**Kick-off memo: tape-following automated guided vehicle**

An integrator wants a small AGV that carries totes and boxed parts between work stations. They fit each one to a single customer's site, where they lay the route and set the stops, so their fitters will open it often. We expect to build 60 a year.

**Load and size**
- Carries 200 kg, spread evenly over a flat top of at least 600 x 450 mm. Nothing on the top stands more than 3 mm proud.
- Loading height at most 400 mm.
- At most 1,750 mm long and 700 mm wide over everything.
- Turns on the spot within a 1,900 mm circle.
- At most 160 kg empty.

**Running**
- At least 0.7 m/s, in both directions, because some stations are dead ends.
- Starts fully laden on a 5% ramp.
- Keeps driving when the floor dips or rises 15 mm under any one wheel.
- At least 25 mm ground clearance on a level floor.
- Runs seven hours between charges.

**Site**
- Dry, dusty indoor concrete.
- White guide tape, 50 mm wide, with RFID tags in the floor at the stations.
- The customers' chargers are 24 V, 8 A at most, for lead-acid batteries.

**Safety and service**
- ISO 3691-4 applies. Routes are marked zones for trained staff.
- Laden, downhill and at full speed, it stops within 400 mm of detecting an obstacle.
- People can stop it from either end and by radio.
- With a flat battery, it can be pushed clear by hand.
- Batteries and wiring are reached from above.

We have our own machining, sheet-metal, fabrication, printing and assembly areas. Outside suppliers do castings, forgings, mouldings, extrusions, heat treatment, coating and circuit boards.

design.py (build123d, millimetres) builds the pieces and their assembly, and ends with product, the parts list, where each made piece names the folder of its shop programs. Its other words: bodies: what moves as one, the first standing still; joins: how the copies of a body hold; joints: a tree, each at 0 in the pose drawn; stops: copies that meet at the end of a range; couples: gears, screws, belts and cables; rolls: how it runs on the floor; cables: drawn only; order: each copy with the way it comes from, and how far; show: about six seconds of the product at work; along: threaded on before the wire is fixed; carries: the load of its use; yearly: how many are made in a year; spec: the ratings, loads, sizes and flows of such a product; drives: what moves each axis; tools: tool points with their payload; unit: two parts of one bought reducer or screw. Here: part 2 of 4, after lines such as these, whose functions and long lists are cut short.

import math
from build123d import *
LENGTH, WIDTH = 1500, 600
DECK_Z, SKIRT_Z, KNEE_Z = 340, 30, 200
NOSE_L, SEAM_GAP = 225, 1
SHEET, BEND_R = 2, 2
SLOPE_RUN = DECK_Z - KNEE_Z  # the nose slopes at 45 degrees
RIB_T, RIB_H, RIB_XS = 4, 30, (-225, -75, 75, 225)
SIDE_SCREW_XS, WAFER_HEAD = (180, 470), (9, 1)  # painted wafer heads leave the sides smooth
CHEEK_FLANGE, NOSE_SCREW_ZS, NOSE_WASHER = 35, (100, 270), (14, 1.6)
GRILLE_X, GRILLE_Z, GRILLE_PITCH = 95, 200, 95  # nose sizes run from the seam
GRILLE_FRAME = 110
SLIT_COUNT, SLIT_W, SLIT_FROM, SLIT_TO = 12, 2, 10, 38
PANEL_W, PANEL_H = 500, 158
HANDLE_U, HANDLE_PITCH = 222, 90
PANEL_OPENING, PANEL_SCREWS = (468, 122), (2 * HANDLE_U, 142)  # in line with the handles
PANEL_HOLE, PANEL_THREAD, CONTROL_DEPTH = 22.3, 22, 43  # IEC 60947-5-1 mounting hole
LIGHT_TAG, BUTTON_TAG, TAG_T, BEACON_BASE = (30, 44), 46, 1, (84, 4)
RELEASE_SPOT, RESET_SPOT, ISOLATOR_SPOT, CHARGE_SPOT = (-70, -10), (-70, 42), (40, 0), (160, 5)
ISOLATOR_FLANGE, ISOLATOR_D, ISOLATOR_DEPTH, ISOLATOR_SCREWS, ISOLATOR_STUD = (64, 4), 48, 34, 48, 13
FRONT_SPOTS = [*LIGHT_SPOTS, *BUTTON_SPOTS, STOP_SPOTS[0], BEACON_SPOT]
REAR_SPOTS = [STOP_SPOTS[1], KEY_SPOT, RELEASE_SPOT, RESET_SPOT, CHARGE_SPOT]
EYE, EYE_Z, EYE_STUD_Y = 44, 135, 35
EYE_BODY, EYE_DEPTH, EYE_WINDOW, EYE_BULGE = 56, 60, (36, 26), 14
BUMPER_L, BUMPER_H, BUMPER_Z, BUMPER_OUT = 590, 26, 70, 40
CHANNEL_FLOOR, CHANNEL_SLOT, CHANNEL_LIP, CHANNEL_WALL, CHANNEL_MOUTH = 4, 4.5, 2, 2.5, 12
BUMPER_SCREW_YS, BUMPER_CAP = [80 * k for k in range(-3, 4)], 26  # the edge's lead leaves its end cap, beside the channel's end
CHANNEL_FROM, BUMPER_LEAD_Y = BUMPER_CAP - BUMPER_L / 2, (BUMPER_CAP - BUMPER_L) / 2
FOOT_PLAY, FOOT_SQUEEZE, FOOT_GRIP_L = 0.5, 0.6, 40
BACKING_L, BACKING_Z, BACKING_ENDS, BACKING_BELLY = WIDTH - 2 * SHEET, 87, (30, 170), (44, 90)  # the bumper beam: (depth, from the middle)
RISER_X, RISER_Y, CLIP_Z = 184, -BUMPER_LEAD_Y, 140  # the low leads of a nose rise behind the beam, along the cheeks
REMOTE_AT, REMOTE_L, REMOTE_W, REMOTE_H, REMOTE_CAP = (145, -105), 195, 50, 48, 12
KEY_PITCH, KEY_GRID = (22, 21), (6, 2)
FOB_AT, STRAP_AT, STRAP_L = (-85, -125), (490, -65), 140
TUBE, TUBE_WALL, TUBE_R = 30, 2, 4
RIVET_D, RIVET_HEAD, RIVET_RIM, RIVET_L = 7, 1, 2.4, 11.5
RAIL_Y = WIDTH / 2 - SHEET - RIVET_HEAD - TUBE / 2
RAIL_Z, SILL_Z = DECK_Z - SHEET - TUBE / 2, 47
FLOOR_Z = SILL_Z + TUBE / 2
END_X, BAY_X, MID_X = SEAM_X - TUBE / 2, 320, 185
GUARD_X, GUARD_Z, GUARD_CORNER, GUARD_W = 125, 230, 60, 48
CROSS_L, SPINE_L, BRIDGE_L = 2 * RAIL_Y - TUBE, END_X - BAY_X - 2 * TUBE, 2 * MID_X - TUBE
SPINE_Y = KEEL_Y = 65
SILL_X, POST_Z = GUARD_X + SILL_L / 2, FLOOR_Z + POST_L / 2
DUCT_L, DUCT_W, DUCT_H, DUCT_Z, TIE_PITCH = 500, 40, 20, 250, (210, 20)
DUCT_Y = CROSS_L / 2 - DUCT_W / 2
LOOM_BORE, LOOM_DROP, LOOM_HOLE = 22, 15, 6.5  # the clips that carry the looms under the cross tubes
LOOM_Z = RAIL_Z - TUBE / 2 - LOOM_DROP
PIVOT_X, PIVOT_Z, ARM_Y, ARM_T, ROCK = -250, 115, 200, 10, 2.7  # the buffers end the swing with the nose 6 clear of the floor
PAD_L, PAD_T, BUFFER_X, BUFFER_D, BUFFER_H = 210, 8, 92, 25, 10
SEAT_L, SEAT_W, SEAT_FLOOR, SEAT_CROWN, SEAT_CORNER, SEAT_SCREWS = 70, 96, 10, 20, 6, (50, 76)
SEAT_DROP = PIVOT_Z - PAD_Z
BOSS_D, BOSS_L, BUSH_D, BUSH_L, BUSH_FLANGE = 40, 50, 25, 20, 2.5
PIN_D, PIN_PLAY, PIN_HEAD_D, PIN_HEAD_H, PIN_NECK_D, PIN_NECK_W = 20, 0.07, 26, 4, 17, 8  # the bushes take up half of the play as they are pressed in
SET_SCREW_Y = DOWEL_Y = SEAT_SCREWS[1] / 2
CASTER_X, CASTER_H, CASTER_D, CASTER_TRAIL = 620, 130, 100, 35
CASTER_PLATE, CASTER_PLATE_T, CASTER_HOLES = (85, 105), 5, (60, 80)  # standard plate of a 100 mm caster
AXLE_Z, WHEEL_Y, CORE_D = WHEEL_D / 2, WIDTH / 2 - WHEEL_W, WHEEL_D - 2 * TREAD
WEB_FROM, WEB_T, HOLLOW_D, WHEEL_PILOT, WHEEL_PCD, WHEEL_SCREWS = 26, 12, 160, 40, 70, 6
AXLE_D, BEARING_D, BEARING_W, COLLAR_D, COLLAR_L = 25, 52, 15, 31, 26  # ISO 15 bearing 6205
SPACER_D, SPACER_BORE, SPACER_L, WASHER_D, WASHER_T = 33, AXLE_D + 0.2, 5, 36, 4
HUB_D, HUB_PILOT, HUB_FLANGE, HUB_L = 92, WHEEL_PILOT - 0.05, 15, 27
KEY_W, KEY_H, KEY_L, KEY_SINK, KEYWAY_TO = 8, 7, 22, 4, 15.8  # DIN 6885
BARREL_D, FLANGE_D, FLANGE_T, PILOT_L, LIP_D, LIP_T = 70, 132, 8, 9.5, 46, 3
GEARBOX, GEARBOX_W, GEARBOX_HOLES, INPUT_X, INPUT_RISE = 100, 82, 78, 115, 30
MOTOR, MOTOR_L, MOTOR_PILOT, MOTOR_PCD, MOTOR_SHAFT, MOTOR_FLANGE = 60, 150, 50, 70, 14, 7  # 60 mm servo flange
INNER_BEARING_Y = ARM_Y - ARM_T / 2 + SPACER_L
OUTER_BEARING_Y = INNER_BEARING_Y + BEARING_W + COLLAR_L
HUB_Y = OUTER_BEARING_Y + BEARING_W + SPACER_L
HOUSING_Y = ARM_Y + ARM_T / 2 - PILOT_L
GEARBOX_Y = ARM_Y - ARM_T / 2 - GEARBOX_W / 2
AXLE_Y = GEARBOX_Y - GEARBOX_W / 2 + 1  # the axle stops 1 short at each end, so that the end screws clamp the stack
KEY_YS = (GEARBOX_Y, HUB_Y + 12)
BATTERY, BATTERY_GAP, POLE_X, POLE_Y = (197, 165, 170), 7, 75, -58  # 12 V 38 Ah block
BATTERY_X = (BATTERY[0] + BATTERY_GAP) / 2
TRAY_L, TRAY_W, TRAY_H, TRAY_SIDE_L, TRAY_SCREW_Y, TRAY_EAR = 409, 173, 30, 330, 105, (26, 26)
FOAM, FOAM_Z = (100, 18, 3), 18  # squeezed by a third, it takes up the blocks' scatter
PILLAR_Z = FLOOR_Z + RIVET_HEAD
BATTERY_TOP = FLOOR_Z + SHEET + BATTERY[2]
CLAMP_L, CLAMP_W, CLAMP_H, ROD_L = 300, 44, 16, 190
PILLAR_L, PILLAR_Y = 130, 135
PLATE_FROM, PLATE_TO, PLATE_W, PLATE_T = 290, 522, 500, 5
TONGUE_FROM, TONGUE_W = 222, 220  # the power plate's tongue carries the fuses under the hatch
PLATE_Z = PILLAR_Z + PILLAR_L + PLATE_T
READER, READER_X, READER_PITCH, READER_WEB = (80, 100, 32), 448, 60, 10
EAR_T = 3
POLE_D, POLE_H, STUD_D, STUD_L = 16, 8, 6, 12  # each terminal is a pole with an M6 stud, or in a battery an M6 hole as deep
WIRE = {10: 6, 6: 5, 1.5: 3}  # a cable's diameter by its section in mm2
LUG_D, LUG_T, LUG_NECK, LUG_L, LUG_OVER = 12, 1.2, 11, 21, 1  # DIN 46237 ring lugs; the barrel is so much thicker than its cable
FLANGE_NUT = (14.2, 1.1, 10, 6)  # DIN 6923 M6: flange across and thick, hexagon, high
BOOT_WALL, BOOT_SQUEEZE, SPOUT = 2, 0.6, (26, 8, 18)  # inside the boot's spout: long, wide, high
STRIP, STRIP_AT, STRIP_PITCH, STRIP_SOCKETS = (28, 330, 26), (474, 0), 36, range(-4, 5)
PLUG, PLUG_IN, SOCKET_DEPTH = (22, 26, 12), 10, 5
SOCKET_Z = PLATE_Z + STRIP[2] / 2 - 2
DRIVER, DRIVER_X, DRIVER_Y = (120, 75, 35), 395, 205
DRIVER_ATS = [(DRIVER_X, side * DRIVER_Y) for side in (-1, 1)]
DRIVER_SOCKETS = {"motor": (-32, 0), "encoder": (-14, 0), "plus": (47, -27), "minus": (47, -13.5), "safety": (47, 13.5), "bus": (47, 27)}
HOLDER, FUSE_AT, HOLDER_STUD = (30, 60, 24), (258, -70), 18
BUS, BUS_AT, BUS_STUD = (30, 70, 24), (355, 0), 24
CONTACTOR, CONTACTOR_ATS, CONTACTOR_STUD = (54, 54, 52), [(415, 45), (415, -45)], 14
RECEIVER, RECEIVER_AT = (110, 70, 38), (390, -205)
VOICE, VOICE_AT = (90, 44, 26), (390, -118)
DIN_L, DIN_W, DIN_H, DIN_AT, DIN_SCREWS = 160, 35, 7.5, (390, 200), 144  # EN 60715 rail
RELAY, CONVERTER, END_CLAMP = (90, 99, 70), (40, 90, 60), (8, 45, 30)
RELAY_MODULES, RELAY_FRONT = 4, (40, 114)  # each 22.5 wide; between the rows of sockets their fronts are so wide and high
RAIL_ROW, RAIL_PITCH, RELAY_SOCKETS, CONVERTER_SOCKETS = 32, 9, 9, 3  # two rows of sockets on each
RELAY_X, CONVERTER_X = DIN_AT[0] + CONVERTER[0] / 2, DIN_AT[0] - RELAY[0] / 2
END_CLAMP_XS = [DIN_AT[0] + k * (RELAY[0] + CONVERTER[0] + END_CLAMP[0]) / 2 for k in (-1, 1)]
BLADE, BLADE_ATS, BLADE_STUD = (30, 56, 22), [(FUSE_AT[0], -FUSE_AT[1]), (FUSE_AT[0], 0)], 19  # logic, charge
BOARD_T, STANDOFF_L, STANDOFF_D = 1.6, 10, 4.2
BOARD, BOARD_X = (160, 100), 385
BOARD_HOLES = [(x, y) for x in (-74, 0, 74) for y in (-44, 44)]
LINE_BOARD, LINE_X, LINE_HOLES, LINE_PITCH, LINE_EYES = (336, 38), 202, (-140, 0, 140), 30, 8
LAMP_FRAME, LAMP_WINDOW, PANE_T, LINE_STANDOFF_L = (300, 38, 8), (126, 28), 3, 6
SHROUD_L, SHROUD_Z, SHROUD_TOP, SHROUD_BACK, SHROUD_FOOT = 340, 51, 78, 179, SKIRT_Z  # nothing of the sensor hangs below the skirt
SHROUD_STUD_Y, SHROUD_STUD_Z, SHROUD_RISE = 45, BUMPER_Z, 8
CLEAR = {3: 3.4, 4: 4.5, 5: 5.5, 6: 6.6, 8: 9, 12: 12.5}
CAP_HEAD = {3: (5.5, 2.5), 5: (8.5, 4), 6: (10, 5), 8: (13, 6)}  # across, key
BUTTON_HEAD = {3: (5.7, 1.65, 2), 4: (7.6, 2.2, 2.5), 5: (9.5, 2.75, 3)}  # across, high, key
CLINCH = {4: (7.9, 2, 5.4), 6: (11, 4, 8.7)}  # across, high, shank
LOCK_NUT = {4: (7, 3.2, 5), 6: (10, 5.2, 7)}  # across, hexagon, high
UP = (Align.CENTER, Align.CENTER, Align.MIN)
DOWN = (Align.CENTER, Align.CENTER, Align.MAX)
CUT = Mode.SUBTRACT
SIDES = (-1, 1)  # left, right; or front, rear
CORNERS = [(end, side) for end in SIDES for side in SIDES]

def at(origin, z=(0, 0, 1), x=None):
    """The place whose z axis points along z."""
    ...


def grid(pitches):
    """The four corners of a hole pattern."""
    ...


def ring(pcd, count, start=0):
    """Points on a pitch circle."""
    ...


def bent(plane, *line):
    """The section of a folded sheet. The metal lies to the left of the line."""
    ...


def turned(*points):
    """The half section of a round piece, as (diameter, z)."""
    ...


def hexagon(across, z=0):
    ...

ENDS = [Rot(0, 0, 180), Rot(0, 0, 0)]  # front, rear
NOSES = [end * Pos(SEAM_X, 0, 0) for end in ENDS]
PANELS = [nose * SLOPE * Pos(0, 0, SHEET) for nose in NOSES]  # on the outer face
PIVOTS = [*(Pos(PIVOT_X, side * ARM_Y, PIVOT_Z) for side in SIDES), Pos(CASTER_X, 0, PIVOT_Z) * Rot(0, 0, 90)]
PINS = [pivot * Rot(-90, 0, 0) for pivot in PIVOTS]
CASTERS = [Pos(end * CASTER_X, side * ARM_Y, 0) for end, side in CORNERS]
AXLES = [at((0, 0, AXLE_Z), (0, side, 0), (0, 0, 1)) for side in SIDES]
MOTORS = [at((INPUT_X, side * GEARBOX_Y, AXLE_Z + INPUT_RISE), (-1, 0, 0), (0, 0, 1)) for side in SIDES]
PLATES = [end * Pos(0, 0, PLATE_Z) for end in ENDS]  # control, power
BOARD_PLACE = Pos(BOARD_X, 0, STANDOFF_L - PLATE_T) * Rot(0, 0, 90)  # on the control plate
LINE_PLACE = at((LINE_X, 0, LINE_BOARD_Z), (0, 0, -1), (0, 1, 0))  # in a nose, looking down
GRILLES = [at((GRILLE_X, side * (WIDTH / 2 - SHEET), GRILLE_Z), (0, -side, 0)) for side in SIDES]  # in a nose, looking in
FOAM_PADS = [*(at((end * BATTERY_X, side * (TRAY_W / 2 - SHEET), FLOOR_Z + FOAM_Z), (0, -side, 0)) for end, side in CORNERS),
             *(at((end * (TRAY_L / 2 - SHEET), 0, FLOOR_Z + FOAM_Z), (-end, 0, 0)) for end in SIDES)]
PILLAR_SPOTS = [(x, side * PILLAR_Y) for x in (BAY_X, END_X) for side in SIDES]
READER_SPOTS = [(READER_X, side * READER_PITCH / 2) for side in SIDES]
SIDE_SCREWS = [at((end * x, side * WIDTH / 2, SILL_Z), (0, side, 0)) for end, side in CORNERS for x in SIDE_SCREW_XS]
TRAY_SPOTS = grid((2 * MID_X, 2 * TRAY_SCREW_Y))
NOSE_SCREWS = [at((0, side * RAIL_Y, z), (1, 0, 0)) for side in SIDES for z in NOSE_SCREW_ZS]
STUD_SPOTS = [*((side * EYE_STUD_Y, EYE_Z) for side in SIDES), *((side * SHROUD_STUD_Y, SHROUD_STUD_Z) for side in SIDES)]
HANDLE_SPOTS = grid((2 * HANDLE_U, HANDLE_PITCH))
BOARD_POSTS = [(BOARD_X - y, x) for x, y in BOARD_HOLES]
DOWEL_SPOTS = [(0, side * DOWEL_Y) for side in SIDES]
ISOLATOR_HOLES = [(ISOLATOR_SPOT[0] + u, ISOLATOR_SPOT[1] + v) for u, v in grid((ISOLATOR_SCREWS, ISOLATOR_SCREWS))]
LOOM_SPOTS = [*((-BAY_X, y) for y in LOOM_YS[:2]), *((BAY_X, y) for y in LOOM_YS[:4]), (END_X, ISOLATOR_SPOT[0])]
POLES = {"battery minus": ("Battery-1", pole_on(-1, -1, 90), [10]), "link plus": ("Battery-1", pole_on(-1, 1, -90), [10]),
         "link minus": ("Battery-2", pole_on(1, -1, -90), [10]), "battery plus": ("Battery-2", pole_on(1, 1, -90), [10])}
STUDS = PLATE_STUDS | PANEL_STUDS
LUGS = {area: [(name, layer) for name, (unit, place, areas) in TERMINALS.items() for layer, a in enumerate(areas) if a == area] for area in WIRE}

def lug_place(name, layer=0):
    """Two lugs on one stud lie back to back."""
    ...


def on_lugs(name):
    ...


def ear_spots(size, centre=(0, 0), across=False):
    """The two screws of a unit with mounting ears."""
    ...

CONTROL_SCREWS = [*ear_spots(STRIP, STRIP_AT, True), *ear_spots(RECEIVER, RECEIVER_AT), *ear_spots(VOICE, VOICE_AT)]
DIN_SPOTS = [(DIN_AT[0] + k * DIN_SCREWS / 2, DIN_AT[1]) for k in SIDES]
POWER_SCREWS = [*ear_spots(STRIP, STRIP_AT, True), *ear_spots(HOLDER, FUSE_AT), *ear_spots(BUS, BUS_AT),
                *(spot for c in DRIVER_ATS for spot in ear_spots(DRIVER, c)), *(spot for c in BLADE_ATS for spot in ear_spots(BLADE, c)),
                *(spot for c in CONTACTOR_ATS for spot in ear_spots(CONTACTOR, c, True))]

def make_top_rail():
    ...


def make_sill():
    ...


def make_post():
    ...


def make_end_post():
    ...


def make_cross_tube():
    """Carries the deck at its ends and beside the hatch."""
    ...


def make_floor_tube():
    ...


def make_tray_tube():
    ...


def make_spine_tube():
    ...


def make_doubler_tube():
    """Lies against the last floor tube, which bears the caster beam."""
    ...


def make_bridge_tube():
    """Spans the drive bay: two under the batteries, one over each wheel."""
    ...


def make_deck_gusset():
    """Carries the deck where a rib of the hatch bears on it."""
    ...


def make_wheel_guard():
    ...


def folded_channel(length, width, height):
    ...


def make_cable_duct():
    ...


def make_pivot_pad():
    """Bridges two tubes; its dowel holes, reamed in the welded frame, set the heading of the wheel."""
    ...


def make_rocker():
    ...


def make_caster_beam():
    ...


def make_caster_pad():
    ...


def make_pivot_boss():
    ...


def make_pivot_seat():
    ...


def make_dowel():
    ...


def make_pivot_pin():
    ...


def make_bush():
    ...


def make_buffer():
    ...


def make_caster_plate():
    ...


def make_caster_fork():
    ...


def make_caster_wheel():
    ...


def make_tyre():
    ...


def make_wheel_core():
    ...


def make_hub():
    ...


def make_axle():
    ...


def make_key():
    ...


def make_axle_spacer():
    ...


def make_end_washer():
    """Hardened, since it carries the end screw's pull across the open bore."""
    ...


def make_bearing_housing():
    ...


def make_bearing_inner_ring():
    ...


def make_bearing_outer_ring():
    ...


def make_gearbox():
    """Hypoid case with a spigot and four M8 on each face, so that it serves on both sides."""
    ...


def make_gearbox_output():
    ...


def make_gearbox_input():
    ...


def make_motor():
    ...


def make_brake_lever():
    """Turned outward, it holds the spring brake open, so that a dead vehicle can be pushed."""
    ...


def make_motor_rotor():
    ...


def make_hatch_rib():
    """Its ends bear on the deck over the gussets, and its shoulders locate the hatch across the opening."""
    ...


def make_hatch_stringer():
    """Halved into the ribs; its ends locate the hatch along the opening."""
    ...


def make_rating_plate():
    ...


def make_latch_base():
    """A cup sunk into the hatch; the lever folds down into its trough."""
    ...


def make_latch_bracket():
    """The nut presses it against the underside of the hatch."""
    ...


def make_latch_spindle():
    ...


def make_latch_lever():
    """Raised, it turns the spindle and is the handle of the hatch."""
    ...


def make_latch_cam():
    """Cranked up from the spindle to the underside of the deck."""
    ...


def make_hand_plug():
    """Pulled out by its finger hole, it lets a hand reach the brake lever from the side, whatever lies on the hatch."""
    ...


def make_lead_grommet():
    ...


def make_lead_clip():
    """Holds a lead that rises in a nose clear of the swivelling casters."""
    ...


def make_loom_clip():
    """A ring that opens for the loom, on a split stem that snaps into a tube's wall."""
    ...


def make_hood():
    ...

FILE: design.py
def make_right_cheek():
    """The cheek on the right of one who faces the nose; the hood is welded over its edge."""
    shift = SHEET * math.tan(math.radians(22.5))
    with BuildPart() as cheek:
        extrude(bent(Plane.XY, (NOSE_L, WIDTH / 2), (0, WIDTH / 2), (0, WIDTH / 2 - CHEEK_FLANGE)), DECK_Z, dir=(0, 0, 1))
        with BuildSketch(Plane.XZ) as outline:
            Polygon((0, SKIRT_Z), (NOSE_L - SHEET, SKIRT_Z), (NOSE_L - SHEET, KNEE_Z - shift), (NOSE_L - SLOPE_RUN - shift, DECK_Z - SHEET), (0, DECK_Z - SHEET), align=None)
            fillet(outline.vertices().filter_by(lambda v: v.X > 0 and v.Y > SKIRT_Z + 1), BEND_R)
            with Locations((GRILLE_X, GRILLE_Z)):
                with PolarLocations((SLIT_FROM + SLIT_TO) / 2, SLIT_COUNT):
                    SlotOverall(SLIT_TO - SLIT_FROM, SLIT_W, mode=CUT)
                with Locations(*grid((GRILLE_PITCH, GRILLE_PITCH))):
                    Circle(2.4, mode=CUT)
        extrude(amount=-WIDTH / 2, mode=Mode.INTERSECT)
        with BuildSketch(Plane.YZ):
            with Locations(*[(RAIL_Y, z) for z in NOSE_SCREW_ZS]):
                Circle(CLINCH[6][2] / 2)
        extrude(amount=SHEET, mode=CUT)
    return cheek.part


def make_left_cheek():
    with BuildPart() as cheek:
        add(mirror(make_right_cheek(), Plane.XZ, mode=Mode.PRIVATE))
    return cheek.part


def panel(spots, more=()):
    with BuildPart() as plate:
        with BuildSketch():
            RectangleRounded(PANEL_W, PANEL_H, 4)
            with Locations(*spots):
                Circle(PANEL_HOLE / 2, mode=CUT)
            with Locations(*grid(PANEL_SCREWS)):
                Circle(2.4, mode=CUT)
            with Locations(*HANDLE_SPOTS):
                Circle(CLEAR[5] / 2, mode=CUT)
            for d, spot in more:
                with Locations(spot):
                    Circle(d / 2, mode=CUT)
        extrude(amount=-SHEET)
    return plate.part


def make_front_panel():
    return panel(FRONT_SPOTS)


def make_rear_panel():
    return panel(REAR_SPOTS, [(ISOLATOR_D + 1, ISOLATOR_SPOT), *((CLEAR[4], spot) for spot in ISOLATOR_HOLES)])


def make_handle():
    with BuildPart() as handle:
        with BuildSketch(Plane.YZ) as bow:
            Rectangle(HANDLE_PITCH + 12, 24, align=(Align.CENTER, Align.MIN))
            fillet(bow.vertices().group_by(Axis.Y)[-1], 10)
            RectangleRounded(HANDLE_PITCH - 12, 34, 5, mode=CUT)
        extrude(amount=6, both=True)
        with GridLocations(0, HANDLE_PITCH, 1, 2):
            Cylinder(2.5, 12, align=UP, mode=CUT)
    return handle.part


def channel_outline():
    top, inside, lip = BUMPER_H / 2, BUMPER_H / 2 - CHANNEL_WALL, CHANNEL_FLOOR + CHANNEL_SLOT
    half = [(0, top), (lip + CHANNEL_LIP, top), (lip + CHANNEL_LIP, CHANNEL_MOUTH / 2), (lip, CHANNEL_MOUTH / 2), (lip, inside), (CHANNEL_FLOOR, inside)]
    return [*half, *[(x, -z) for x, z in half[::-1]]]


def make_bumper_channel():
    with BuildPart() as channel:
        with BuildSketch(Plane.XZ.offset(-CHANNEL_FROM)):
            Polygon(*channel_outline(), align=None)
        extrude(amount=BUMPER_L - BUMPER_CAP, dir=(0, 1, 0))
        with BuildSketch(Plane.YZ):
            with Locations(*[(y, 0) for y in BUMPER_SCREW_YS]):
                Circle(1.5)  # M3
        extrude(amount=CHANNEL_FLOOR, mode=CUT)
    return channel.part


def make_safety_edge():
    """It slides in with play, its lead last, until the thick end of its neck grips and its cap meets the channel."""
    lip = CHANNEL_FLOOR + CHANNEL_SLOT
    start, flat, along = lip + CHANNEL_LIP + 0.1, (Align.MIN, Align.CENTER), (Align.MIN, Align.MIN, Align.CENTER)
    with BuildPart() as edge:
        with BuildSketch(Plane.XZ):
            with Locations((BUMPER_OUT - BUMPER_H / 2, 0)):
                Circle(BUMPER_H / 2)
            with Locations((start, 0)):
                Rectangle(BUMPER_OUT - BUMPER_H / 2 - start, BUMPER_H, align=flat)
                Rectangle(BUMPER_H, BUMPER_H, align=(Align.MAX, Align.CENTER), mode=CUT)
            with Locations((CHANNEL_FLOOR + FOOT_PLAY, 0)):
                Rectangle(CHANNEL_SLOT - FOOT_PLAY, BUMPER_H - 2 * CHANNEL_WALL - FOOT_PLAY, align=flat)
                Rectangle(start, CHANNEL_MOUTH - FOOT_PLAY, align=flat)
        extrude(amount=BUMPER_L / 2, both=True)
        with Locations((CHANNEL_FLOOR, CHANNEL_FROM)):
            Box(start, FOOT_GRIP_L, CHANNEL_MOUTH + FOOT_SQUEEZE, align=along)
        with Locations((SHEET, -BUMPER_L / 2)):
            Box(start, BUMPER_CAP, BUMPER_H, align=along)
    return edge.part


def make_bumper_beam():
    """Stitch welded behind the end face, just over the edge, it takes a push on the bumper into the cheeks. Its slim ends clear the casters."""
    with BuildPart() as beam:
        with BuildSketch():
            half = [(0, BACKING_L / 2), (-BACKING_ENDS[0], BACKING_L / 2), *((-depth, y) for depth, y in (BACKING_ENDS, BACKING_BELLY))]
            Polygon(*half, *[(x, -y) for x, y in half[::-1]], align=None)
        extrude(amount=RIB_T)
    return beam.part


def make_sensor_shroud():
    wall = NOSE_L - SHEET
    with BuildPart() as shroud:
        extrude(bent(Plane.XZ, (SHROUD_BACK + SHEET, SHROUD_FOOT), (SHROUD_BACK + SHEET, SHROUD_Z - SHEET), (wall, SHROUD_Z - SHEET), (wall, SHROUD_TOP)), SHROUD_L / 2, both=True)
        with BuildSketch(Plane.YZ.offset(wall)):
            with Locations(*[(side * SHROUD_STUD_Y, SHROUD_STUD_Z - SHROUD_RISE / 2) for side in SIDES]):
                SlotCenterToCenter(SHROUD_RISE, CLEAR[4], rotation=90)  # from here the sensor can only be set higher
            with Locations(*[(y, BUMPER_Z - SHROUD_RISE / 2) for y in BUMPER_SCREW_YS if abs(y) < SHROUD_L / 2]):
                SlotCenterToCenter(SHROUD_RISE, 8, rotation=90)
        extrude(amount=-SHEET, mode=CUT)
        with Locations(*[(LINE_X, y) for y in LINE_HOLES]):
            Hole(STANDOFF_D / 2)
    return shroud.part


def make_lamp_frame():
    """Walls in the lamps and phototransistors, between the board and the window."""
    with BuildPart() as frame:
        with BuildSketch():
            RectangleRounded(*LAMP_FRAME[:2], 4)
            with GridLocations(LINE_HOLES[-1], 0, 2, 1):
                RectangleRounded(*LAMP_WINDOW, 3, mode=CUT)
            with Locations(*[(x, 0) for x in LINE_HOLES]):
                Circle(CLEAR[3] / 2, mode=CUT)
        extrude(amount=LAMP_FRAME[2])
    return frame.part


def make_sensor_window():
    """Amber acrylic: it shuts out dust and splashes, and lets the lamps light the floor under the nose."""
    with BuildPart() as window:
        with BuildSketch():
            RectangleRounded(*LAMP_FRAME[:2], 4)
            with Locations(*[(x, 0) for x in LINE_HOLES]):
                Circle(CLEAR[3] / 2, mode=CUT)
        extrude(amount=PANE_T)
    return window.part


def bare_board(size, holes):
    with BuildPart() as board:
        with BuildSketch():
            Rectangle(*size)
            with Locations(*holes):
                Circle(1.6, mode=CUT)
        extrude(amount=BOARD_T)
    return board.part


def make_line_board():
    return bare_board(LINE_BOARD, [(x, 0) for x in LINE_HOLES])


def make_obstacle_sensor():
    with BuildPart() as sensor:
        with BuildSketch():
            RectangleRounded(EYE, EYE, 3)
        extrude(amount=-EYE_DEPTH)
        with BuildSketch(Plane.XY.offset(-SHEET)):
            RectangleRounded(2 * EYE_STUD_Y + 14, EYE, 3)
            with GridLocations(2 * EYE_STUD_Y, 0, 2, 1):
                Circle(CLEAR[4] / 2, mode=CUT)
        extrude(amount=-SHEET)
        with BuildSketch(Plane.XY.offset(-SHEET)):
            RectangleRounded(EYE_BODY, EYE_BODY, 5)
        extrude(amount=SHEET - EYE_DEPTH)
        with Locations((0, 0, EYE_BULGE - EYE_WINDOW[0] / 2)):
            Cylinder(EYE_WINDOW[0] / 2, EYE_WINDOW[1], rotation=(90, 0, 0))  # the beam sweeps through this, clear of the end face
    return sensor.part


def grille_frame():
    with BuildSketch() as frame:
        RectangleRounded(GRILLE_FRAME, GRILLE_FRAME, 7)
        with Locations(*grid((GRILLE_PITCH, GRILLE_PITCH))):
            Circle(1.65, mode=CUT)
    return frame.sketch


def make_loudspeaker():
    with BuildPart() as speaker:
        extrude(grille_frame(), 10)
        revolve(turned((0, 10), (102, 10), (64, 24), (64, 38), (0, 38)), Axis.Z)
        revolve(turned((0, 0), (94, 0), (30, 18), (0, 12)), Axis.Z, mode=CUT)
    return speaker.part


def make_fan():
    with BuildPart() as fan:
        extrude(grille_frame(), 25)
        Hole(52)
        with Locations((0, 0, 3)):
            Cylinder(20, 22, align=UP)
        with Locations((0, 0, 22)), PolarLocations(35, 4):
            Box(36, 5, 3, align=UP)
        with Locations((0, 0, 12)), PolarLocations(33, 7):
            Box(32, 20, 1.5, rotation=(35, 0, 0))
        with BuildSketch(Plane.XY.offset(25)):  # finger guard
            for r in (47, 40.5, 34, 27.5):
                Circle(r)
                Circle(r - 2, mode=CUT)
        extrude(amount=-2)
    return fan.part


def control_body():
    """The threaded barrel of a 22 mm panel part, with its terminals behind."""
    return turned((0, 0), (0, -CONTROL_DEPTH), (19, -CONTROL_DEPTH), (19, -16), (PANEL_THREAD, -16), (PANEL_THREAD, 0))


def make_bezel():
    with BuildPart() as bezel:
        revolve(control_body(), Axis.Z)
        revolve(turned((0, 0), (30, 0), (30, 8), (27, 10), (24, 10), (24, 4), (0, 4)), Axis.Z)
    return bezel.part


def make_lens():
    with BuildPart() as lens:
        with Locations((0, 0, 4)):
            Cylinder(12, 15, align=UP)
        fillet(lens.edges().sort_by(Axis.Z)[-1], 5)
    return lens.part


def make_button_cap():
    with BuildPart() as cap:
        with Locations((0, 0, 4)):
            Cylinder(12, 9, align=UP)
        fillet(cap.edges().sort_by(Axis.Z)[-1], 1.5)
    return cap.part


def make_mushroom():
    with BuildPart() as head:
        revolve(turned((0, 4), (24, 4), (24, 17), (40, 19), (40, 26), (32, 30), (0, 32)), Axis.Z)
    return head.part


def make_switch_key():
    with BuildPart() as key:
        with Locations((0, 0, 4)):
            Cylinder(12, 6, align=UP)
            Box(20, 3, 24, align=UP)
        fillet(key.edges().filter_by(Axis.Y).group_by(Axis.Z)[-1], 6)
    return key.part


def make_charge_socket():
    """Its contacts lie deep in three narrow holes: plus, minus, and the drive inhibit."""
    with BuildPart() as socket:
        revolve(control_body(), Axis.Z)
        revolve(turned((0, 0), (32, 0), (32, 3), (26, 3), (26, 14), (20, 14), (20, 4), (16, 4), (16, 12), (0, 12)), Axis.Z)
        with Locations((0, 0, 12)), PolarLocations(4.5, 3):
            Cylinder(1.4, 16, align=DOWN, mode=CUT)
    return socket.part


def make_socket_cap():
    with BuildPart() as cap:
        revolve(turned((0, 14), (25.4, 14), (25.4, 6), (30, 6), (30, 15), (28, 16), (0, 16)), Axis.Z)
    return cap.part


def make_isolator():
    across, thick = ISOLATOR_FLANGE
    with BuildPart() as isolator:
        with BuildSketch():
            RectangleRounded(across, across, 8)
            with Locations(*grid((ISOLATOR_SCREWS, ISOLATOR_SCREWS))):
                Circle(2.4, mode=CUT)
        extrude(amount=thick)
        Cylinder(ISOLATOR_D / 2, ISOLATOR_DEPTH, align=DOWN)
        with Locations((0, 0, thick)):
            Cylinder(22, 5, align=UP)
            Box(10, 42, 22, align=UP)
        fillet(isolator.edges().group_by(Axis.Z)[-1], 3)
        with Locations(*[(k * ISOLATOR_STUD, 0, -ISOLATOR_DEPTH) for k in SIDES]):
            Cylinder(POLE_D / 2, POLE_H, align=DOWN)
            Cylinder(STUD_D / 2, POLE_H + STUD_L, align=DOWN)
    return isolator.part


def legend_plate(width, height, rise):
    with BuildPart() as plate:
        with BuildSketch():
            with Locations((0, rise)):
                RectangleRounded(width, height, 3)
            Circle(PANEL_HOLE / 2, mode=CUT)
        extrude(amount=TAG_T)
    return plate.part


def make_light_tag():
    return legend_plate(*LIGHT_TAG, (LIGHT_TAG[1] - LIGHT_TAG[0]) / 2)


def make_button_tag():
    return legend_plate(BUTTON_TAG, BUTTON_TAG, 0)


def make_beacon():
    with BuildPart() as beacon:
        revolve(turned((0, 0), (80, 0), (80, 8), (74, 10), (68, 38), (0, 38)), Axis.Z)
        fillet(beacon.edges().sort_by(Axis.Z)[-1], 14)
        with BuildSketch():
            RectangleRounded(BEACON_BASE[0], BEACON_BASE[0], 5)
        extrude(amount=BEACON_BASE[1])
        revolve(control_body(), Axis.Z)
    return beacon.part


def make_panel_nut():
    with BuildPart() as nut:
        extrude(hexagon(27), 5)
        Hole(PANEL_THREAD / 2)
    return nut.part


# ---------------------------------------------------------------- Batteries and electrics
def make_battery_tray():
    with BuildPart() as tray:
        for plane, span, run in ((Plane.YZ, TRAY_W, TRAY_SIDE_L), (Plane.XZ, TRAY_L, TRAY_W - 16)):
            extrude(bent(plane, (-span / 2, TRAY_H), (-span / 2, 0), (span / 2, 0), (span / 2, TRAY_H)), run / 2, both=True)
        with BuildSketch():
            with GridLocations(2 * MID_X, 0, 2, 1):
                RectangleRounded(TRAY_EAR[0], 2 * TRAY_SCREW_Y + TRAY_EAR[1], 5)
        extrude(amount=SHEET)
        with Locations(*TRAY_SPOTS):
            Hole(CLEAR[6] / 2)
        Hole(CLINCH[6][2] / 2)
    return tray.part


def make_battery_clamp():
    with BuildPart() as clamp:
        add(folded_channel(CLAMP_L, CLAMP_W, CLAMP_H))
        Hole(CLEAR[6] / 2)
    return clamp.part


def make_battery():
    with BuildPart() as battery:
        Box(*BATTERY, align=UP)
        fillet(battery.edges(), 4)
        with Locations(*[(k * POLE_X, POLE_Y, BATTERY[2]) for k in SIDES]):
            Cylinder(POLE_D / 2, POLE_H, align=UP)
        with Locations(*[(k * POLE_X, POLE_Y, BATTERY[2] + POLE_H) for k in SIDES]):
            Hole(STUD_D / 2, STUD_L)  # M6
    return battery.part


def make_foam_pad():
    with BuildPart() as pad:
        Box(*FOAM, align=UP)
    return pad.part


def make_terminal_boot():
    """Stretched over a terminal once its lugs are tight, so that neither a hand nor a tool can bridge to it. The spout is open below, and drops over the cables."""
    (length, width, height), inside, outward = SPOUT, POLE_H + STUD_L + 1, (Align.MIN, Align.CENTER, Align.MIN)
    with BuildPart() as boot:
        Box(length, width + 2 * BOOT_WALL, height + BOOT_WALL, align=outward)
        fillet(boot.edges().filter_by(Axis.X).group_by(Axis.Z)[-1], BOOT_WALL)
        Cylinder(POLE_D / 2 + BOOT_WALL, inside + BOOT_WALL, align=UP)
        fillet(boot.edges().sort_by(Axis.Z)[-1], BOOT_WALL)
        Cylinder((POLE_D - BOOT_SQUEEZE) / 2, inside, align=UP, mode=CUT)
        Box(*SPOUT, align=outward, mode=CUT)
    return boot.part


def make_ring_lug(area):
    """Crimped on its cable, with a sleeve over the barrel."""
    barrel = WIRE[area] + LUG_OVER
    with BuildPart() as lug:
        with BuildSketch():
            Circle(LUG_D / 2)
            Rectangle(LUG_NECK + 2, barrel - 1, align=(Align.MIN, Align.CENTER))
            Circle(CLEAR[STUD_D] / 2, mode=CUT)
        extrude(amount=LUG_T)
        with Locations(at((LUG_L, 0, barrel / 2 + 0.1), (1, 0, 0))):
            Cylinder(barrel / 2, LUG_L - LUG_NECK, align=DOWN)
    return lug.part


def mounting_plate(holes, tongue=False):
    with BuildPart() as plate:
        with BuildSketch():
            with Locations(((PLATE_FROM + PLATE_TO) / 2, 0)):
                RectangleRounded(PLATE_TO - PLATE_FROM, PLATE_W, 8)
            if tongue:
                with Locations(((TONGUE_FROM + PLATE_TO) / 2, 0)):
                    RectangleRounded(PLATE_TO - TONGUE_FROM, TONGUE_W, 8)
            for d, spots in ((CLEAR[6], PILLAR_SPOTS), *holes):
                with Locations(*spots):
                    Circle(d / 2, mode=CUT)
        extrude(amount=-PLATE_T)
    return plate.part


def make_control_plate():
    return mounting_plate([(4, CONTROL_SCREWS + DIN_SPOTS), (5, READER_SPOTS), (STANDOFF_D, BOARD_POSTS)])  # M4, M5


def make_power_plate():
    return mounting_plate([(4, POWER_SCREWS)], tongue=True)  # M4


def make_control_board():
    return bare_board(BOARD, BOARD_HOLES)


def make_pillar():
    with BuildPart() as pillar:
        extrude(hexagon(10), PILLAR_L)
        Cylinder(2.5, 8, align=DOWN)
        with Locations((0, 0, PILLAR_L)):
            Cylinder(2.5, 12, align=DOWN, mode=CUT)
    return pillar.part


def make_marker_reader():
    with BuildPart() as reader:
        Box(*READER, align=DOWN)
        fillet(reader.edges().filter_by(Axis.Z), 8)
        with Locations(at((0, 0, -READER[2]), (0, 0, -1))), GridLocations(0, READER_PITCH, 1, 2):
            CounterBoreHole(CLEAR[5] / 2, 5, READER[2] - READER_WEB)
    return reader.part


def eared_case(size, studs=(), across=False, radius=3):
    """A bought unit's case with two mounting ears, and terminal studs on top."""
    with BuildPart() as case:
        with BuildSketch():
            SlotCenterToCenter(size[across] + 16, 16, rotation=90 * across)
            with Locations(*ear_spots(size, across=across)):
                Circle(2.4, mode=CUT)
        extrude(amount=EAR_T)
        with BuildSketch():
            RectangleRounded(*size[:2], radius)
        extrude(amount=size[2])
        for y in studs:
            with Locations((0, y, size[2])):
                Cylinder(POLE_D / 2, POLE_H, align=UP)
                Cylinder(STUD_D / 2, POLE_H + STUD_L, align=UP)
    return case.part


def keyed_socket(length, width, place=Plane.XY):
    """The outline of a socket or plug, with one corner cut off as its key."""
    with BuildSketch(place) as outline:
        Rectangle(length, width)
        chamfer(outline.vertices().sort_by_distance((length, width))[0], min(length, width) / 3)
    return outline.sketch


def make_junction_strip():
    """Each socket toward the nose is fed through, pole for pole, to the one above it."""
    with BuildPart() as strip:
        add(eared_case(STRIP, across=True))
        for y in (n * STRIP_PITCH for n in STRIP_SOCKETS):
            extrude(keyed_socket(*PLUG[1:], Plane.YZ.shift_origin((0, y, SOCKET_Z - PLATE_Z)).offset(STRIP[0] / 2)), -PLUG_IN, mode=CUT)
            extrude(keyed_socket(PLUG[2], PLUG[1], Plane((-6, y, STRIP[2]))), -SOCKET_DEPTH, mode=CUT)
    return strip.part


def make_strip_plug():
    with BuildPart() as plug:
        extrude(keyed_socket(*PLUG[1:], Plane.YZ), PLUG[0])
    return plug.part


def make_servo_driver():
    with BuildPart() as driver:
        add(eared_case(DRIVER))
        with Locations((16, 0, DRIVER[2])), GridLocations(0, 8, 1, 8):
            Box(36, 5, 8, align=DOWN, mode=CUT)  # cooling fins between the sockets
        for spot in DRIVER_SOCKETS.values():
            extrude(keyed_socket(14, 10, Plane((*spot, DRIVER[2]))), -SOCKET_DEPTH, mode=CUT)
    return driver.part


def make_main_fuse():
    return eared_case(HOLDER, (-HOLDER_STUD, HOLDER_STUD))


def make_blade_fuse():
    with BuildPart() as holder:
        add(eared_case(BLADE, (-BLADE_STUD, BLADE_STUD)))
        with Locations((0, 0, BLADE[2])):
            Box(19, 5, 12, align=UP)  # the fuse
    return holder.part


def make_negative_bus():
    return eared_case(BUS, (-BUS_STUD, 0, BUS_STUD))


def make_contactor():
    return eared_case(CONTACTOR, (-CONTACTOR_STUD, CONTACTOR_STUD), across=True, radius=20)


def make_radio_receiver():
    return eared_case(RECEIVER)


def make_voice_module():
    return eared_case(VOICE)


def make_din_rail():
    with BuildPart() as rail:
        with BuildSketch(Plane.YZ):
            half = [(13.5, 0), (13.5, DIN_H - 1), (DIN_W / 2, DIN_H - 1), (DIN_W / 2, DIN_H), (12.5, DIN_H), (12.5, 1)]
            Polygon(*half, *[(-y, z) for y, z in half[::-1]], align=None)
        extrude(amount=DIN_L / 2, both=True)
        with GridLocations(DIN_SCREWS, 0, 2, 1):
            Hole(2.4)
    return rail.part


def rail_sockets(count):
    return [((n - (count - 1) / 2) * RAIL_PITCH, row * RAIL_ROW) for row in SIDES for n in range(count)]


def rail_case(size, sockets=0):
    """A bought unit's case whose two sprung hooks catch under the rail's rims; z = 0 is the top of the rail."""
    with BuildPart() as case:
        Box(*size, align=UP)
        chamfer(case.edges().filter_by(Axis.X).group_by(Axis.Z)[-1], 6)
        with BuildSketch(Plane.YZ):
            Polygon((DIN_W / 2, 0), (DIN_W / 2, -1), (DIN_W / 2 - 0.6, -1), (DIN_W / 2, -4), (DIN_W / 2 + 1.5, -4), (DIN_W / 2 + 1.5, 0), align=None)
            mirror(about=Plane.YZ)
        extrude(amount=size[0] / 2, both=True)
        for spot in rail_sockets(sockets):
            extrude(keyed_socket(RAIL_PITCH - 2, 16, Plane((*spot, size[2]))), -SOCKET_DEPTH, mode=CUT)
    return case.part


def make_safety_relay():
    """Base, input, output and speed modules side by side."""
    pitch = RELAY[0] / RELAY_MODULES
    with BuildPart() as relay:
        add(rail_case(RELAY, RELAY_SOCKETS))
        with GridLocations(pitch, 0, RELAY_MODULES, 1):
            Box(pitch - 0.5, *RELAY_FRONT, align=UP)
    return relay.part


def make_converter():
    return rail_case(CONVERTER, CONVERTER_SOCKETS)


def make_end_clamp():
    return rail_case(END_CLAMP)


# ---------------------------------------------------------------- Radio remote
def make_remote_case():
    with BuildPart() as case:
        Box(REMOTE_L, REMOTE_H, REMOTE_W)
        fillet(case.edges().filter_by(Axis.X), 5)
    return case.part


def make_remote_cap():
    with BuildPart() as cap:
        Box(REMOTE_CAP, REMOTE_H + 4, REMOTE_W + 4)
        fillet(cap.edges(), 4)
    return cap.part


def make_remote_keypad():
    with BuildPart() as keypad:
        with BuildSketch():
            RectangleRounded(KEY_GRID[0] * KEY_PITCH[0] + 6, REMOTE_H - 2, 3)
            with GridLocations(*KEY_PITCH, *KEY_GRID):
                RectangleRounded(14, 14, 3, mode=CUT)
        extrude(amount=3)
        Box(KEY_GRID[0] * KEY_PITCH[0], REMOTE_H - 8, 1, align=UP, mode=CUT)
    return keypad.part


def make_remote_keys():
    with BuildPart() as keys:
        Box(KEY_GRID[0] * KEY_PITCH[0], REMOTE_H - 8, 1, align=UP)
        with BuildSketch():
            with GridLocations(*KEY_PITCH, *KEY_GRID):
                RectangleRounded(14, 14, 3)
        extrude(amount=5)
    return keys.part


def make_remote_knob():
    with BuildPart() as knob:
        revolve(turned((0, 0), (14, 0), (14, 5), (21, 6), (21, 11), (15, 14), (0, 14)), Axis.Z)
    return knob.part


def make_key_fob():
    with BuildPart() as fob:
        Box(36, 26, 26, align=UP)
        fillet(fob.edges(), 7)
    return fob.part


def make_remote_strap():
    with BuildPart() as strap:
        Box(STRAP_L, 25, 12, align=UP)
        fillet(strap.edges().filter_by(Axis.X), 5)
    return strap.part


# ---------------------------------------------------------------- Fasteners
def make_cap_screw(d, length):
    across, key = CAP_HEAD[d]
    with BuildPart() as screw:
        revolve(turned((0, -length), (d - 1, -length), (d, 0.5 - length), (d, 0), (across, 0), (across, 0.9 * d), (across - 0.2 * d, d), (0, d)), Axis.Z)
        extrude(hexagon(key, d), -0.55 * d, mode=CUT)
    return screw.part


def make_button_screw(d, length):
    across, high, key = BUTTON_HEAD[d]
    with BuildPart() as screw:
        revolve(turned((0, -length), (d - 1, -length), (d, 0.5 - length), (d, 0), (across, 0), (across, 0.15 * high), (0.8 * across, 0.6 * high), (key + 1, high), (0, high)), Axis.Z)
        extrude(hexagon(key, high), -0.6 * high, mode=CUT)
    return screw.part


def make_washer_screw():
    across, thick = NOSE_WASHER
    with BuildPart() as screw:
        with Locations((0, 0, thick)):
            add(make_cap_screw(6, 12))
        Cylinder(across / 2, thick, align=UP)
    return screw.part


def make_wafer_screw():
    across, high = WAFER_HEAD
    with BuildPart() as screw:
        revolve(turned((0, -12), (4, -12), (5, -11.5), (5, 0), (across, 0), (across, high / 2), (across - 1, high), (0, high)), Axis.Z)
        extrude(hexagon(2.5, high), -2.5, mode=CUT)
    return screw.part


def make_tapping_screw():
    with BuildPart() as screw:
        revolve(turned((0, -13), (0.8, -13), (4.2, -9.6), (4.2, 0), (8, 0), (8, 2), (5.2, 3.5), (0, 3.5)), Axis.Z)
        with Locations((0, 0, 3.5)):
            Box(4, 0.9, 3.6, mode=CUT)
            Box(0.9, 4, 3.6, mode=CUT)
    return screw.part


def make_rod(d, length, key=0):
    with BuildPart() as rod:
        Cylinder(d / 2, length, align=DOWN)
        chamfer(rod.edges().sort_by(Axis.Z)[0], 0.1 * d)
        if key:
            extrude(hexagon(key), -0.75 * d, mode=CUT)
    return rod.part


def make_stud():
    with BuildPart() as stud:
        Cylinder(2, 12, align=UP)
        chamfer(stud.edges().sort_by(Axis.Z)[-1], 0.45)
    return stud.part

def make_standoff(length):
    with BuildPart() as standoff:
        Cylinder(STANDOFF_D / 2, length, align=UP)
        Hole(1.5)
    return standoff.part


def make_clinch_nut(d):
    across, high, shank = CLINCH[d]
    with BuildPart() as nut:
        revolve(turned((d, -0.9), (shank, -0.9), (shank, 0), (across, 0), (across, high), (d, high)), Axis.Z)
    return nut.part


def make_rivet_nut(sunk=False):
    across = RIVET_D + RIVET_RIM
    head, top = ([(RIVET_D, -RIVET_RIM / 2)], 0) if sunk else ([(RIVET_D, 0), (across, 0)], RIVET_HEAD)
    with BuildPart() as nut:
        revolve(turned((5, -RIVET_L), (RIVET_D, -RIVET_L), *head, (across, top), (5, top)), Axis.Z)
    return nut.part


def make_lock_nut(d):
    across, metal, high = LOCK_NUT[d]
    with BuildPart() as nut:
        extrude(hexagon(across), metal)
        Cylinder(across / 2 - 0.3, high, align=UP)
        Hole(d / 2)
    return nut.part


def make_flange_nut():
    flange, thick, across, high = FLANGE_NUT
    with BuildPart() as nut:
        extrude(hexagon(across), high)
        Cylinder(flange / 2, thick, align=UP)
        Hole(STUD_D / 2)
    return nut.part


def make_thin_nut():
    with BuildPart() as nut:
        extrude(hexagon(18), 6)
        Hole(6)
    return nut.part


# ---------------------------------------------------------------- Assembly
if __name__ == "__main__":
    top_rail, sill, post, end_post, cross_tube = make_top_rail(), make_sill(), make_post(), make_end_post(), make_cross_tube()
    floor_tube, tray_tube, spine_tube, bridge_tube = make_floor_tube(), make_tray_tube(), make_spine_tube(), make_bridge_tube()
    guard, duct, gusset = make_wheel_guard(), make_cable_duct(), make_deck_gusset()
    pivot_pad, boss, seat, pin, bush, buffer = make_pivot_pad(), make_pivot_boss(), make_pivot_seat(), make_pivot_pin(), make_bush(), make_buffer()
    rocker, caster_pad, caster_plate, caster_fork, caster_wheel = make_rocker(), make_caster_pad(), make_caster_plate(), make_caster_fork(), make_caster_wheel()
    housing, inner_ring, outer_ring, axle, key = make_bearing_housing(), make_bearing_inner_ring(), make_bearing_outer_ring(), make_axle(), make_key()
    spacer, washer, hub, core, tyre = make_axle_spacer(), make_end_washer(), make_hub(), make_wheel_core(), make_tyre()
    gearbox, gearbox_output, gearbox_input, motor, rotor = make_gearbox(), make_gearbox_output(), make_gearbox_input(), make_motor(), make_motor_rotor()
    battery, pillar, strip, driver, contactor = make_battery(), make_pillar(), make_junction_strip(), make_servo_driver(), make_contactor()
    hood, left_cheek, right_cheek, handle, speaker, fan = make_hood(), make_left_cheek(), make_right_cheek(), make_handle(), make_loudspeaker(), make_fan()
    channel, edge, lead_grommet, eye = make_bumper_channel(), make_safety_edge(), make_lead_grommet(), make_obstacle_sensor()
    shroud, line_board, lamp_frame = make_sensor_shroud(), make_line_board(), make_lamp_frame()
    bezel, lens, button_cap, mushroom, panel_nut = make_bezel(), make_lens(), make_button_cap(), make_mushroom(), make_panel_nut()
    rib, rating_plate, latch_base, lever, cam = make_hatch_rib(), make_rating_plate(), make_latch_base(), make_latch_lever(), make_latch_cam()
    stringer, remote_cap, remote_knob = make_hatch_stringer(), make_remote_cap(), make_remote_knob()
    foam_pad, blade_fuse, end_clamp, lead_clip = make_foam_pad(), make_blade_fuse(), make_end_clamp(), make_lead_clip()
    m8x16, m8x25, m8x30, m5x16, m5x20, m3x6 = (make_cap_screw(*size) for size in ((8, 16), (8, 25), (8, 30), (5, 16), (5, 20), (3, 6)))
    m5x12, m4x8, m4x6, tapping_screw, set_screw = make_button_screw(5, 12), make_button_screw(4, 8), make_button_screw(4, 6), make_tapping_screw(), make_rod(6, 12, key=3)
    clinch_m4, clinch_m6, stud, standoff, lock_nut = make_clinch_nut(4), make_clinch_nut(6), make_stud(), make_standoff(STANDOFF_L), make_lock_nut(4)
    rivet_nut, tray_nut, wafer_screw = make_rivet_nut(), make_rivet_nut(sunk=True), make_wafer_screw()
    dowel, brake_lever, loom_clip, boot, strip_plug, window = make_dowel(), make_brake_lever(), make_loom_clip(), make_terminal_boot(), make_strip_plug(), make_sensor_window()
    spindle, latch_bracket, light_tag, button_tag = make_latch_spindle(), make_latch_bracket(), make_light_tag(), make_button_tag()
    m4x12, m3x16, washer_screw, line_standoff = make_button_screw(4, 12), make_button_screw(3, 16), make_washer_screw(), make_standoff(LINE_STANDOFF_L)
    bumper_beam, flange_nut, large_lug, medium_lug, small_lug = make_bumper_beam(), make_flange_nut(), make_ring_lug(10), make_ring_lug(6), make_ring_lug(1.5)
    hand_plug = make_hand_plug()

    FLIP, ACROSS = Rot(180, 0, 0), Rot(0, 0, 90)
    INBOARD = GEARBOX_Y - GEARBOX_W / 2
    FRONT, REAR = PANELS

    def station(y):
        return Pos(0, 0, y)

    assembly = Compound(children=[
        *[Pos(0, side * RAIL_Y, RAIL_Z) * top_rail for side in SIDES],  # Top rail
        *[at((end * SILL_X, side * RAIL_Y, SILL_Z), (0, side, 0), (end, 0, 0)) * sill for end, side in CORNERS],  # Sill
        *[at((end * MID_X, side * RAIL_Y, POST_Z), (end, 0, 0), (0, 0, 1)) * post for end, side in CORNERS],  # Post
        *[at((end * END_X, side * RAIL_Y, POST_Z), (end, 0, 0), (0, 0, 1)) * end_post for end, side in CORNERS],  # End post
        *[Pos(x, 0, RAIL_Z) * ACROSS * cross_tube for x in (-END_X, -BAY_X, BAY_X, END_X)],  # Cross tube
        *[Pos(x, 0, SILL_Z) * ACROSS * floor_tube for x in (-END_X, -BAY_X, BAY_X, END_X)],  # Floor tube
        *[Pos(end * MID_X, 0, SILL_Z) * ACROSS * tray_tube for end in SIDES],  # Tray tube
        Pos(END_X - TUBE, 0, SILL_Z) * ACROSS * make_doubler_tube(),  # Doubler tube-1
        *[Pos(x + (SPINE_L + TUBE) / 2, side * SPINE_Y, SILL_Z) * spine_tube for x in (BAY_X, END_X) for side in SIDES],  # Spine tube
        *[Pos(0, side * y, z) * FLIP * bridge_tube for y, z in ((KEEL_Y, SILL_Z), (RAIL_Y, GUARD_Z + TUBE / 2)) for side in SIDES],  # Bridge tube
        *[end * Pos(x, CROSS_L / 2, DECK_Z - SHEET) * gusset for end in ENDS for x in RIB_XS],  # Deck gusset
        *[Pos(0, side * (RAIL_Y + (TUBE - GUARD_W) / 2), 0) * guard for side in SIDES],  # Wheel guard
        *[Pos(0, side * DUCT_Y, DUCT_Z) * duct for side in SIDES],  # Cable duct
        *[pivot * Pos(0, 0, -SEAT_DROP - PAD_T) * pivot_pad for pivot in PIVOTS],  # Pivot pad
        *[pivot * Pos(*spot, -SEAT_DROP - PAD_T) * dowel for pivot in PIVOTS for spot in DOWEL_SPOTS],  # Dowel
        *[Pos(*spot, LOOM_Z + LOOM_DROP) * loom_clip for spot in LOOM_SPOTS],  # Loom clip
        *[place * station(-SHEET - RIVET_HEAD) * rivet_nut for place in SIDE_SCREWS],  # Sill rivet nut
        *[Pos(*spot, FLOOR_Z) * tray_nut for spot in TRAY_SPOTS],  # Tray rivet nut
        *[end * Pos(*spot, FLOOR_Z) * rivet_nut for end in ENDS for spot in PILLAR_SPOTS],  # Floor rivet nut

        *[Pos(0, side * ARM_Y, 0) * rocker for side in SIDES],  # Rocker
        Pos(CASTER_X, 0, 0) * make_caster_beam(),  # Caster beam-1
        *[place * boss for place in PINS],  # Pivot boss
        *[place * Rot(turn, 0, 0) * station(BOSS_L / 2) * bush for place in PINS for turn in (180, 0)],  # Bush
        *[pivot * seat for pivot in PIVOTS],  # Pivot seat
        *[place * station(-SEAT_W / 2) * pin for place in PINS],  # Pivot pin
        *[pivot * Pos(0, SET_SCREW_Y, PIN_NECK_D / 2 + 12) * set_screw for pivot in PIVOTS],  # Set screw, thread lock
        *[pivot * Pos(*spot, -SEAT_DROP - PAD_T) * FLIP * m8x25 for pivot in PIVOTS for spot in grid(SEAT_SCREWS)],  # Seat screw, thread lock
        *[pivot * Pos(k * BUFFER_X, 0, -SEAT_DROP) * buffer for pivot in PIVOTS for k in SIDES],  # Buffer
        *[place * station(CASTER_H) * caster_pad for place in CASTERS],  # Caster pad
        *[place * caster_plate for place in CASTERS],  # Caster plate
        *[place * caster_fork for place in CASTERS],  # Caster fork
        *[place * at((CASTER_TRAIL, 0, CASTER_D / 2), (0, 1, 0)) * caster_wheel for place in CASTERS],  # Caster wheel
        *[place * Pos(*spot, CASTER_H - CASTER_PLATE_T) * FLIP * m8x16 for place in CASTERS for spot in grid(CASTER_HOLES)],  # Caster screw, thread lock

        *[place * station(HOUSING_Y) * housing for place in AXLES],  # Bearing housing
        *[place * station(y) * inner_ring for place in AXLES for y in (INNER_BEARING_Y, OUTER_BEARING_Y)],  # Bearing inner ring
        *[place * station(y) * outer_ring for place in AXLES for y in (INNER_BEARING_Y, OUTER_BEARING_Y)],  # Bearing outer ring
        *[place * station(AXLE_Y) * axle for place in AXLES],  # Axle
        *[place * station(y - SPACER_L) * spacer for place in AXLES for y in (INNER_BEARING_Y, HUB_Y)],  # Axle spacer
        *[place * Pos(AXLE_D / 2 - KEY_SINK, 0, y) * key for place in AXLES for y in KEY_YS],  # Key
        *[place * station(HUB_Y) * hub for place in AXLES],  # Hub
        *[place * station(y) * washer for place in AXLES for y in (INBOARD - WASHER_T, HUB_Y + HUB_L)],  # End washer
        *[place * end * m8x25 for place in AXLES for end in (station(INBOARD - WASHER_T) * FLIP, station(HUB_Y + HUB_L + WASHER_T))],  # End screw, thread lock
        *[place * station(WHEEL_Y) * core for place in AXLES],  # Wheel core
        *[place * station(WHEEL_Y) * tyre for place in AXLES],  # Tyre
        *[place * Pos(*spot, WHEEL_Y + WEB_FROM + WEB_T) * m8x25 for place in AXLES for spot in ring(WHEEL_PCD, WHEEL_SCREWS)],  # Wheel screw, thread lock
        *[Pos(0, side * GEARBOX_Y, AXLE_Z) * gearbox for side in SIDES],  # Gearbox
        *[place * station(GEARBOX_Y) * gearbox_output for place in AXLES],  # Gearbox output
        *[place * gearbox_input for place in MOTORS],  # Gearbox input
        *[place * Pos(*spot, HOUSING_Y + PILOT_L + FLANGE_T) * m8x30 for place in AXLES for spot in grid((GEARBOX_HOLES, GEARBOX_HOLES))],  # Housing screw, thread lock
        *[place * motor for place in MOTORS],  # Motor
        *[place * rotor for place in MOTORS],  # Motor rotor
        *[place * station(-MOTOR_L) * brake_lever for place in MOTORS],  # Brake lever
        *[place * Pos(*spot, -MOTOR_FLANGE) * FLIP * m5x16 for place in MOTORS for spot in ring(MOTOR_PCD, 4, 45)],  # Motor screw, thread lock

        station(FLOOR_Z) * make_battery_tray(),  # Battery tray-1
        station(FLOOR_Z) * FLIP * clinch_m6,  # Tray clinch nut-1
        *[place * foam_pad for place in FOAM_PADS],  # Foam pad
        *[Pos(*spot, FLOOR_Z + SHEET) * m5x12 for spot in TRAY_SPOTS],  # Tray screw, thread lock
        *[Pos(end * BATTERY_X, 0, FLOOR_Z + SHEET) * battery for end in SIDES],  # Battery
        station(FLOOR_Z - 5 + ROD_L) * make_rod(6, ROD_L),  # Battery rod, nylon patch-1
        station(BATTERY_TOP) * make_battery_clamp(),  # Battery clamp-1
        station(BATTERY_TOP + SHEET) * make_lock_nut(6),  # Clamp nut-1
        *[on_lugs(name) * washer_screw for name in POLES],  # Pole bolt
        *[place * boot for unit, place, areas in POLES.values()],  # Pole cap

        *[end * Pos(*spot, PILLAR_Z) * pillar for end in ENDS for spot in PILLAR_SPOTS],  # Pillar, thread lock
        *[PLATES[0] * Pos(*spot, -PLATE_T) * FLIP * pillar for spot in READER_SPOTS],  # Reader pillar, nylon patch
        *[plate * Pos(*spot) * m5x12 for plate in PLATES for spot in PILLAR_SPOTS],  # Plate screw, thread lock
        *[ENDS[0] * Pos(*spot, PILLAR_Z - READER_WEB) * FLIP * m5x20 for spot in READER_SPOTS],  # Reader screw, nylon patch
        ENDS[0] * Pos(READER_X, 0, PILLAR_Z) * make_marker_reader(),  # Marker reader-1
        PLATES[0] * make_control_plate(),  # Control plate-1
        PLATES[1] * make_power_plate(),  # Power plate-1
        *[plate * Pos(*STRIP_AT) * strip for plate in PLATES],  # Junction strip
        *[end * Pos(STRIP_AT[0] + STRIP[0] / 2 - PLUG_IN, n * STRIP_PITCH, SOCKET_Z) * strip_plug for end in ENDS for n in STRIP_SOCKETS],  # Strip plug
        *[PLATES[0] * Pos(*spot, -PLATE_T) * standoff for spot in BOARD_POSTS],  # Board standoff
        PLATES[0] * BOARD_PLACE * make_control_board(),  # Control board-1
        *[PLATES[0] * BOARD_PLACE * Pos(*spot, BOARD_T) * m3x6 for spot in BOARD_HOLES],  # Board screw, thread lock
        PLATES[0] * Pos(*RECEIVER_AT) * make_radio_receiver(),  # Radio receiver-1
        PLATES[0] * Pos(*VOICE_AT) * make_voice_module(),  # Voice module-1
        PLATES[0] * Pos(*DIN_AT) * make_din_rail(),  # DIN rail-1
        PLATES[0] * Pos(RELAY_X, DIN_AT[1], DIN_H) * make_safety_relay(),  # Safety relay-1
        PLATES[0] * Pos(CONVERTER_X, DIN_AT[1], DIN_H) * make_converter(),  # Converter-1
        *[PLATES[0] * Pos(x, DIN_AT[1], DIN_H) * end_clamp for x in END_CLAMP_XS],  # End clamp
        *[PLATES[0] * Pos(*spot, 1) * m4x6 for spot in DIN_SPOTS],  # Rail screw, thread lock
        *[PLATES[0] * Pos(*spot, EAR_T) * m4x8 for spot in CONTROL_SCREWS],  # Control unit screw, nylon patch
        *[PLATES[1] * Pos(*spot) * driver for spot in DRIVER_ATS],  # Servo driver
        *[PLATES[1] * Pos(*spot) * contactor for spot in CONTACTOR_ATS],  # Contactor
        PLATES[1] * Pos(*FUSE_AT) * make_main_fuse(),  # Main fuse-1
        PLATES[1] * Pos(*BLADE_ATS[0]) * blade_fuse,  # Logic fuse-1
        PLATES[1] * Pos(*BLADE_ATS[1]) * blade_fuse,  # Charge fuse-1
        PLATES[1] * Pos(*BUS_AT) * make_negative_bus(),  # Negative bus-1
        *[lug_place(*where) * large_lug for where in LUGS[10]],  # Large lug
        *[lug_place(*where) * medium_lug for where in LUGS[6]],  # Medium lug
        *[lug_place(*where) * small_lug for where in LUGS[1.5]],  # Small lug
        *[on_lugs(name) * flange_nut for name in STUDS],  # Terminal nut
        *[place * boot for unit, place, areas in STUDS.values()],  # Stud boot
        *[PLATES[1] * Pos(*spot, EAR_T) * m4x8 for spot in POWER_SCREWS],  # Power unit screw, thread lock

        *[nose * hood for nose in NOSES],  # Hood
        *[nose * left_cheek for nose in NOSES],  # Left cheek
        *[nose * right_cheek for nose in NOSES],  # Right cheek
        *[nose * Pos(NOSE_L - SHEET, 0, BACKING_Z) * bumper_beam for nose in NOSES],  # Bumper beam
        *[nose * place * station(SHEET) * clinch_m6 for nose in NOSES for place in NOSE_SCREWS],  # Nose clinch nut
        *[nose * place * station(-TUBE_WALL) * FLIP * washer_screw for nose in NOSES for place in NOSE_SCREWS],  # Nose screw, thread lock
        *[place * Pos(*spot, -2 * SHEET) * FLIP * clinch_m4 for place in PANELS for spot in grid(PANEL_SCREWS)],  # Panel clinch nut
        *[nose * at((NOSE_L, *spot), (-1, 0, 0)) * stud for nose in NOSES for spot in STUD_SPOTS],  # Stud
        *[nose * at((NOSE_L - 2 * SHEET, *spot), (-1, 0, 0)) * lock_nut for nose in NOSES for spot in STUD_SPOTS],  # Lock nut
        *[NOSES[0] * place * speaker for place in GRILLES],  # Loudspeaker
        *[NOSES[1] * place * fan for place in GRILLES],  # Fan
        *[nose * place * Pos(*spot, -SHEET) * FLIP * tapping_screw for nose in NOSES for place in GRILLES for spot in grid((GRILLE_PITCH, GRILLE_PITCH))],  # Grille screw
        *[nose * Pos(NOSE_L, 0, BUMPER_Z) * channel for nose in NOSES],  # Bumper channel
        *[nose * Pos(NOSE_L, 0, BUMPER_Z) * edge for nose in NOSES],  # Safety edge
        *[nose * at((NOSE_L, BUMPER_LEAD_Y, BUMPER_Z), (1, 0, 0)) * lead_grommet for nose in NOSES],  # Lead grommet
        *[nose * at((RISER_X, side * (WIDTH / 2 - SHEET), CLIP_Z), (0, -side, 0)) * lead_clip for nose in NOSES for side in SIDES],  # Lead clip
        *[nose * at((NOSE_L - SHEET, y, BUMPER_Z), (-1, 0, 0)) * m3x6 for nose in NOSES for y in BUMPER_SCREW_YS],  # Bumper screw, thread lock
        *[nose * at((NOSE_L, 0, EYE_Z), (1, 0, 0)) * eye for nose in NOSES],  # Obstacle sensor
        *[nose * shroud for nose in NOSES],  # Sensor shroud
        *[nose * LINE_PLACE * Pos(x, 0, -LINE_STANDOFF_L) * line_standoff for nose in NOSES for x in LINE_HOLES],  # Sensor standoff
        *[nose * LINE_PLACE * line_board for nose in NOSES],  # Line sensor board
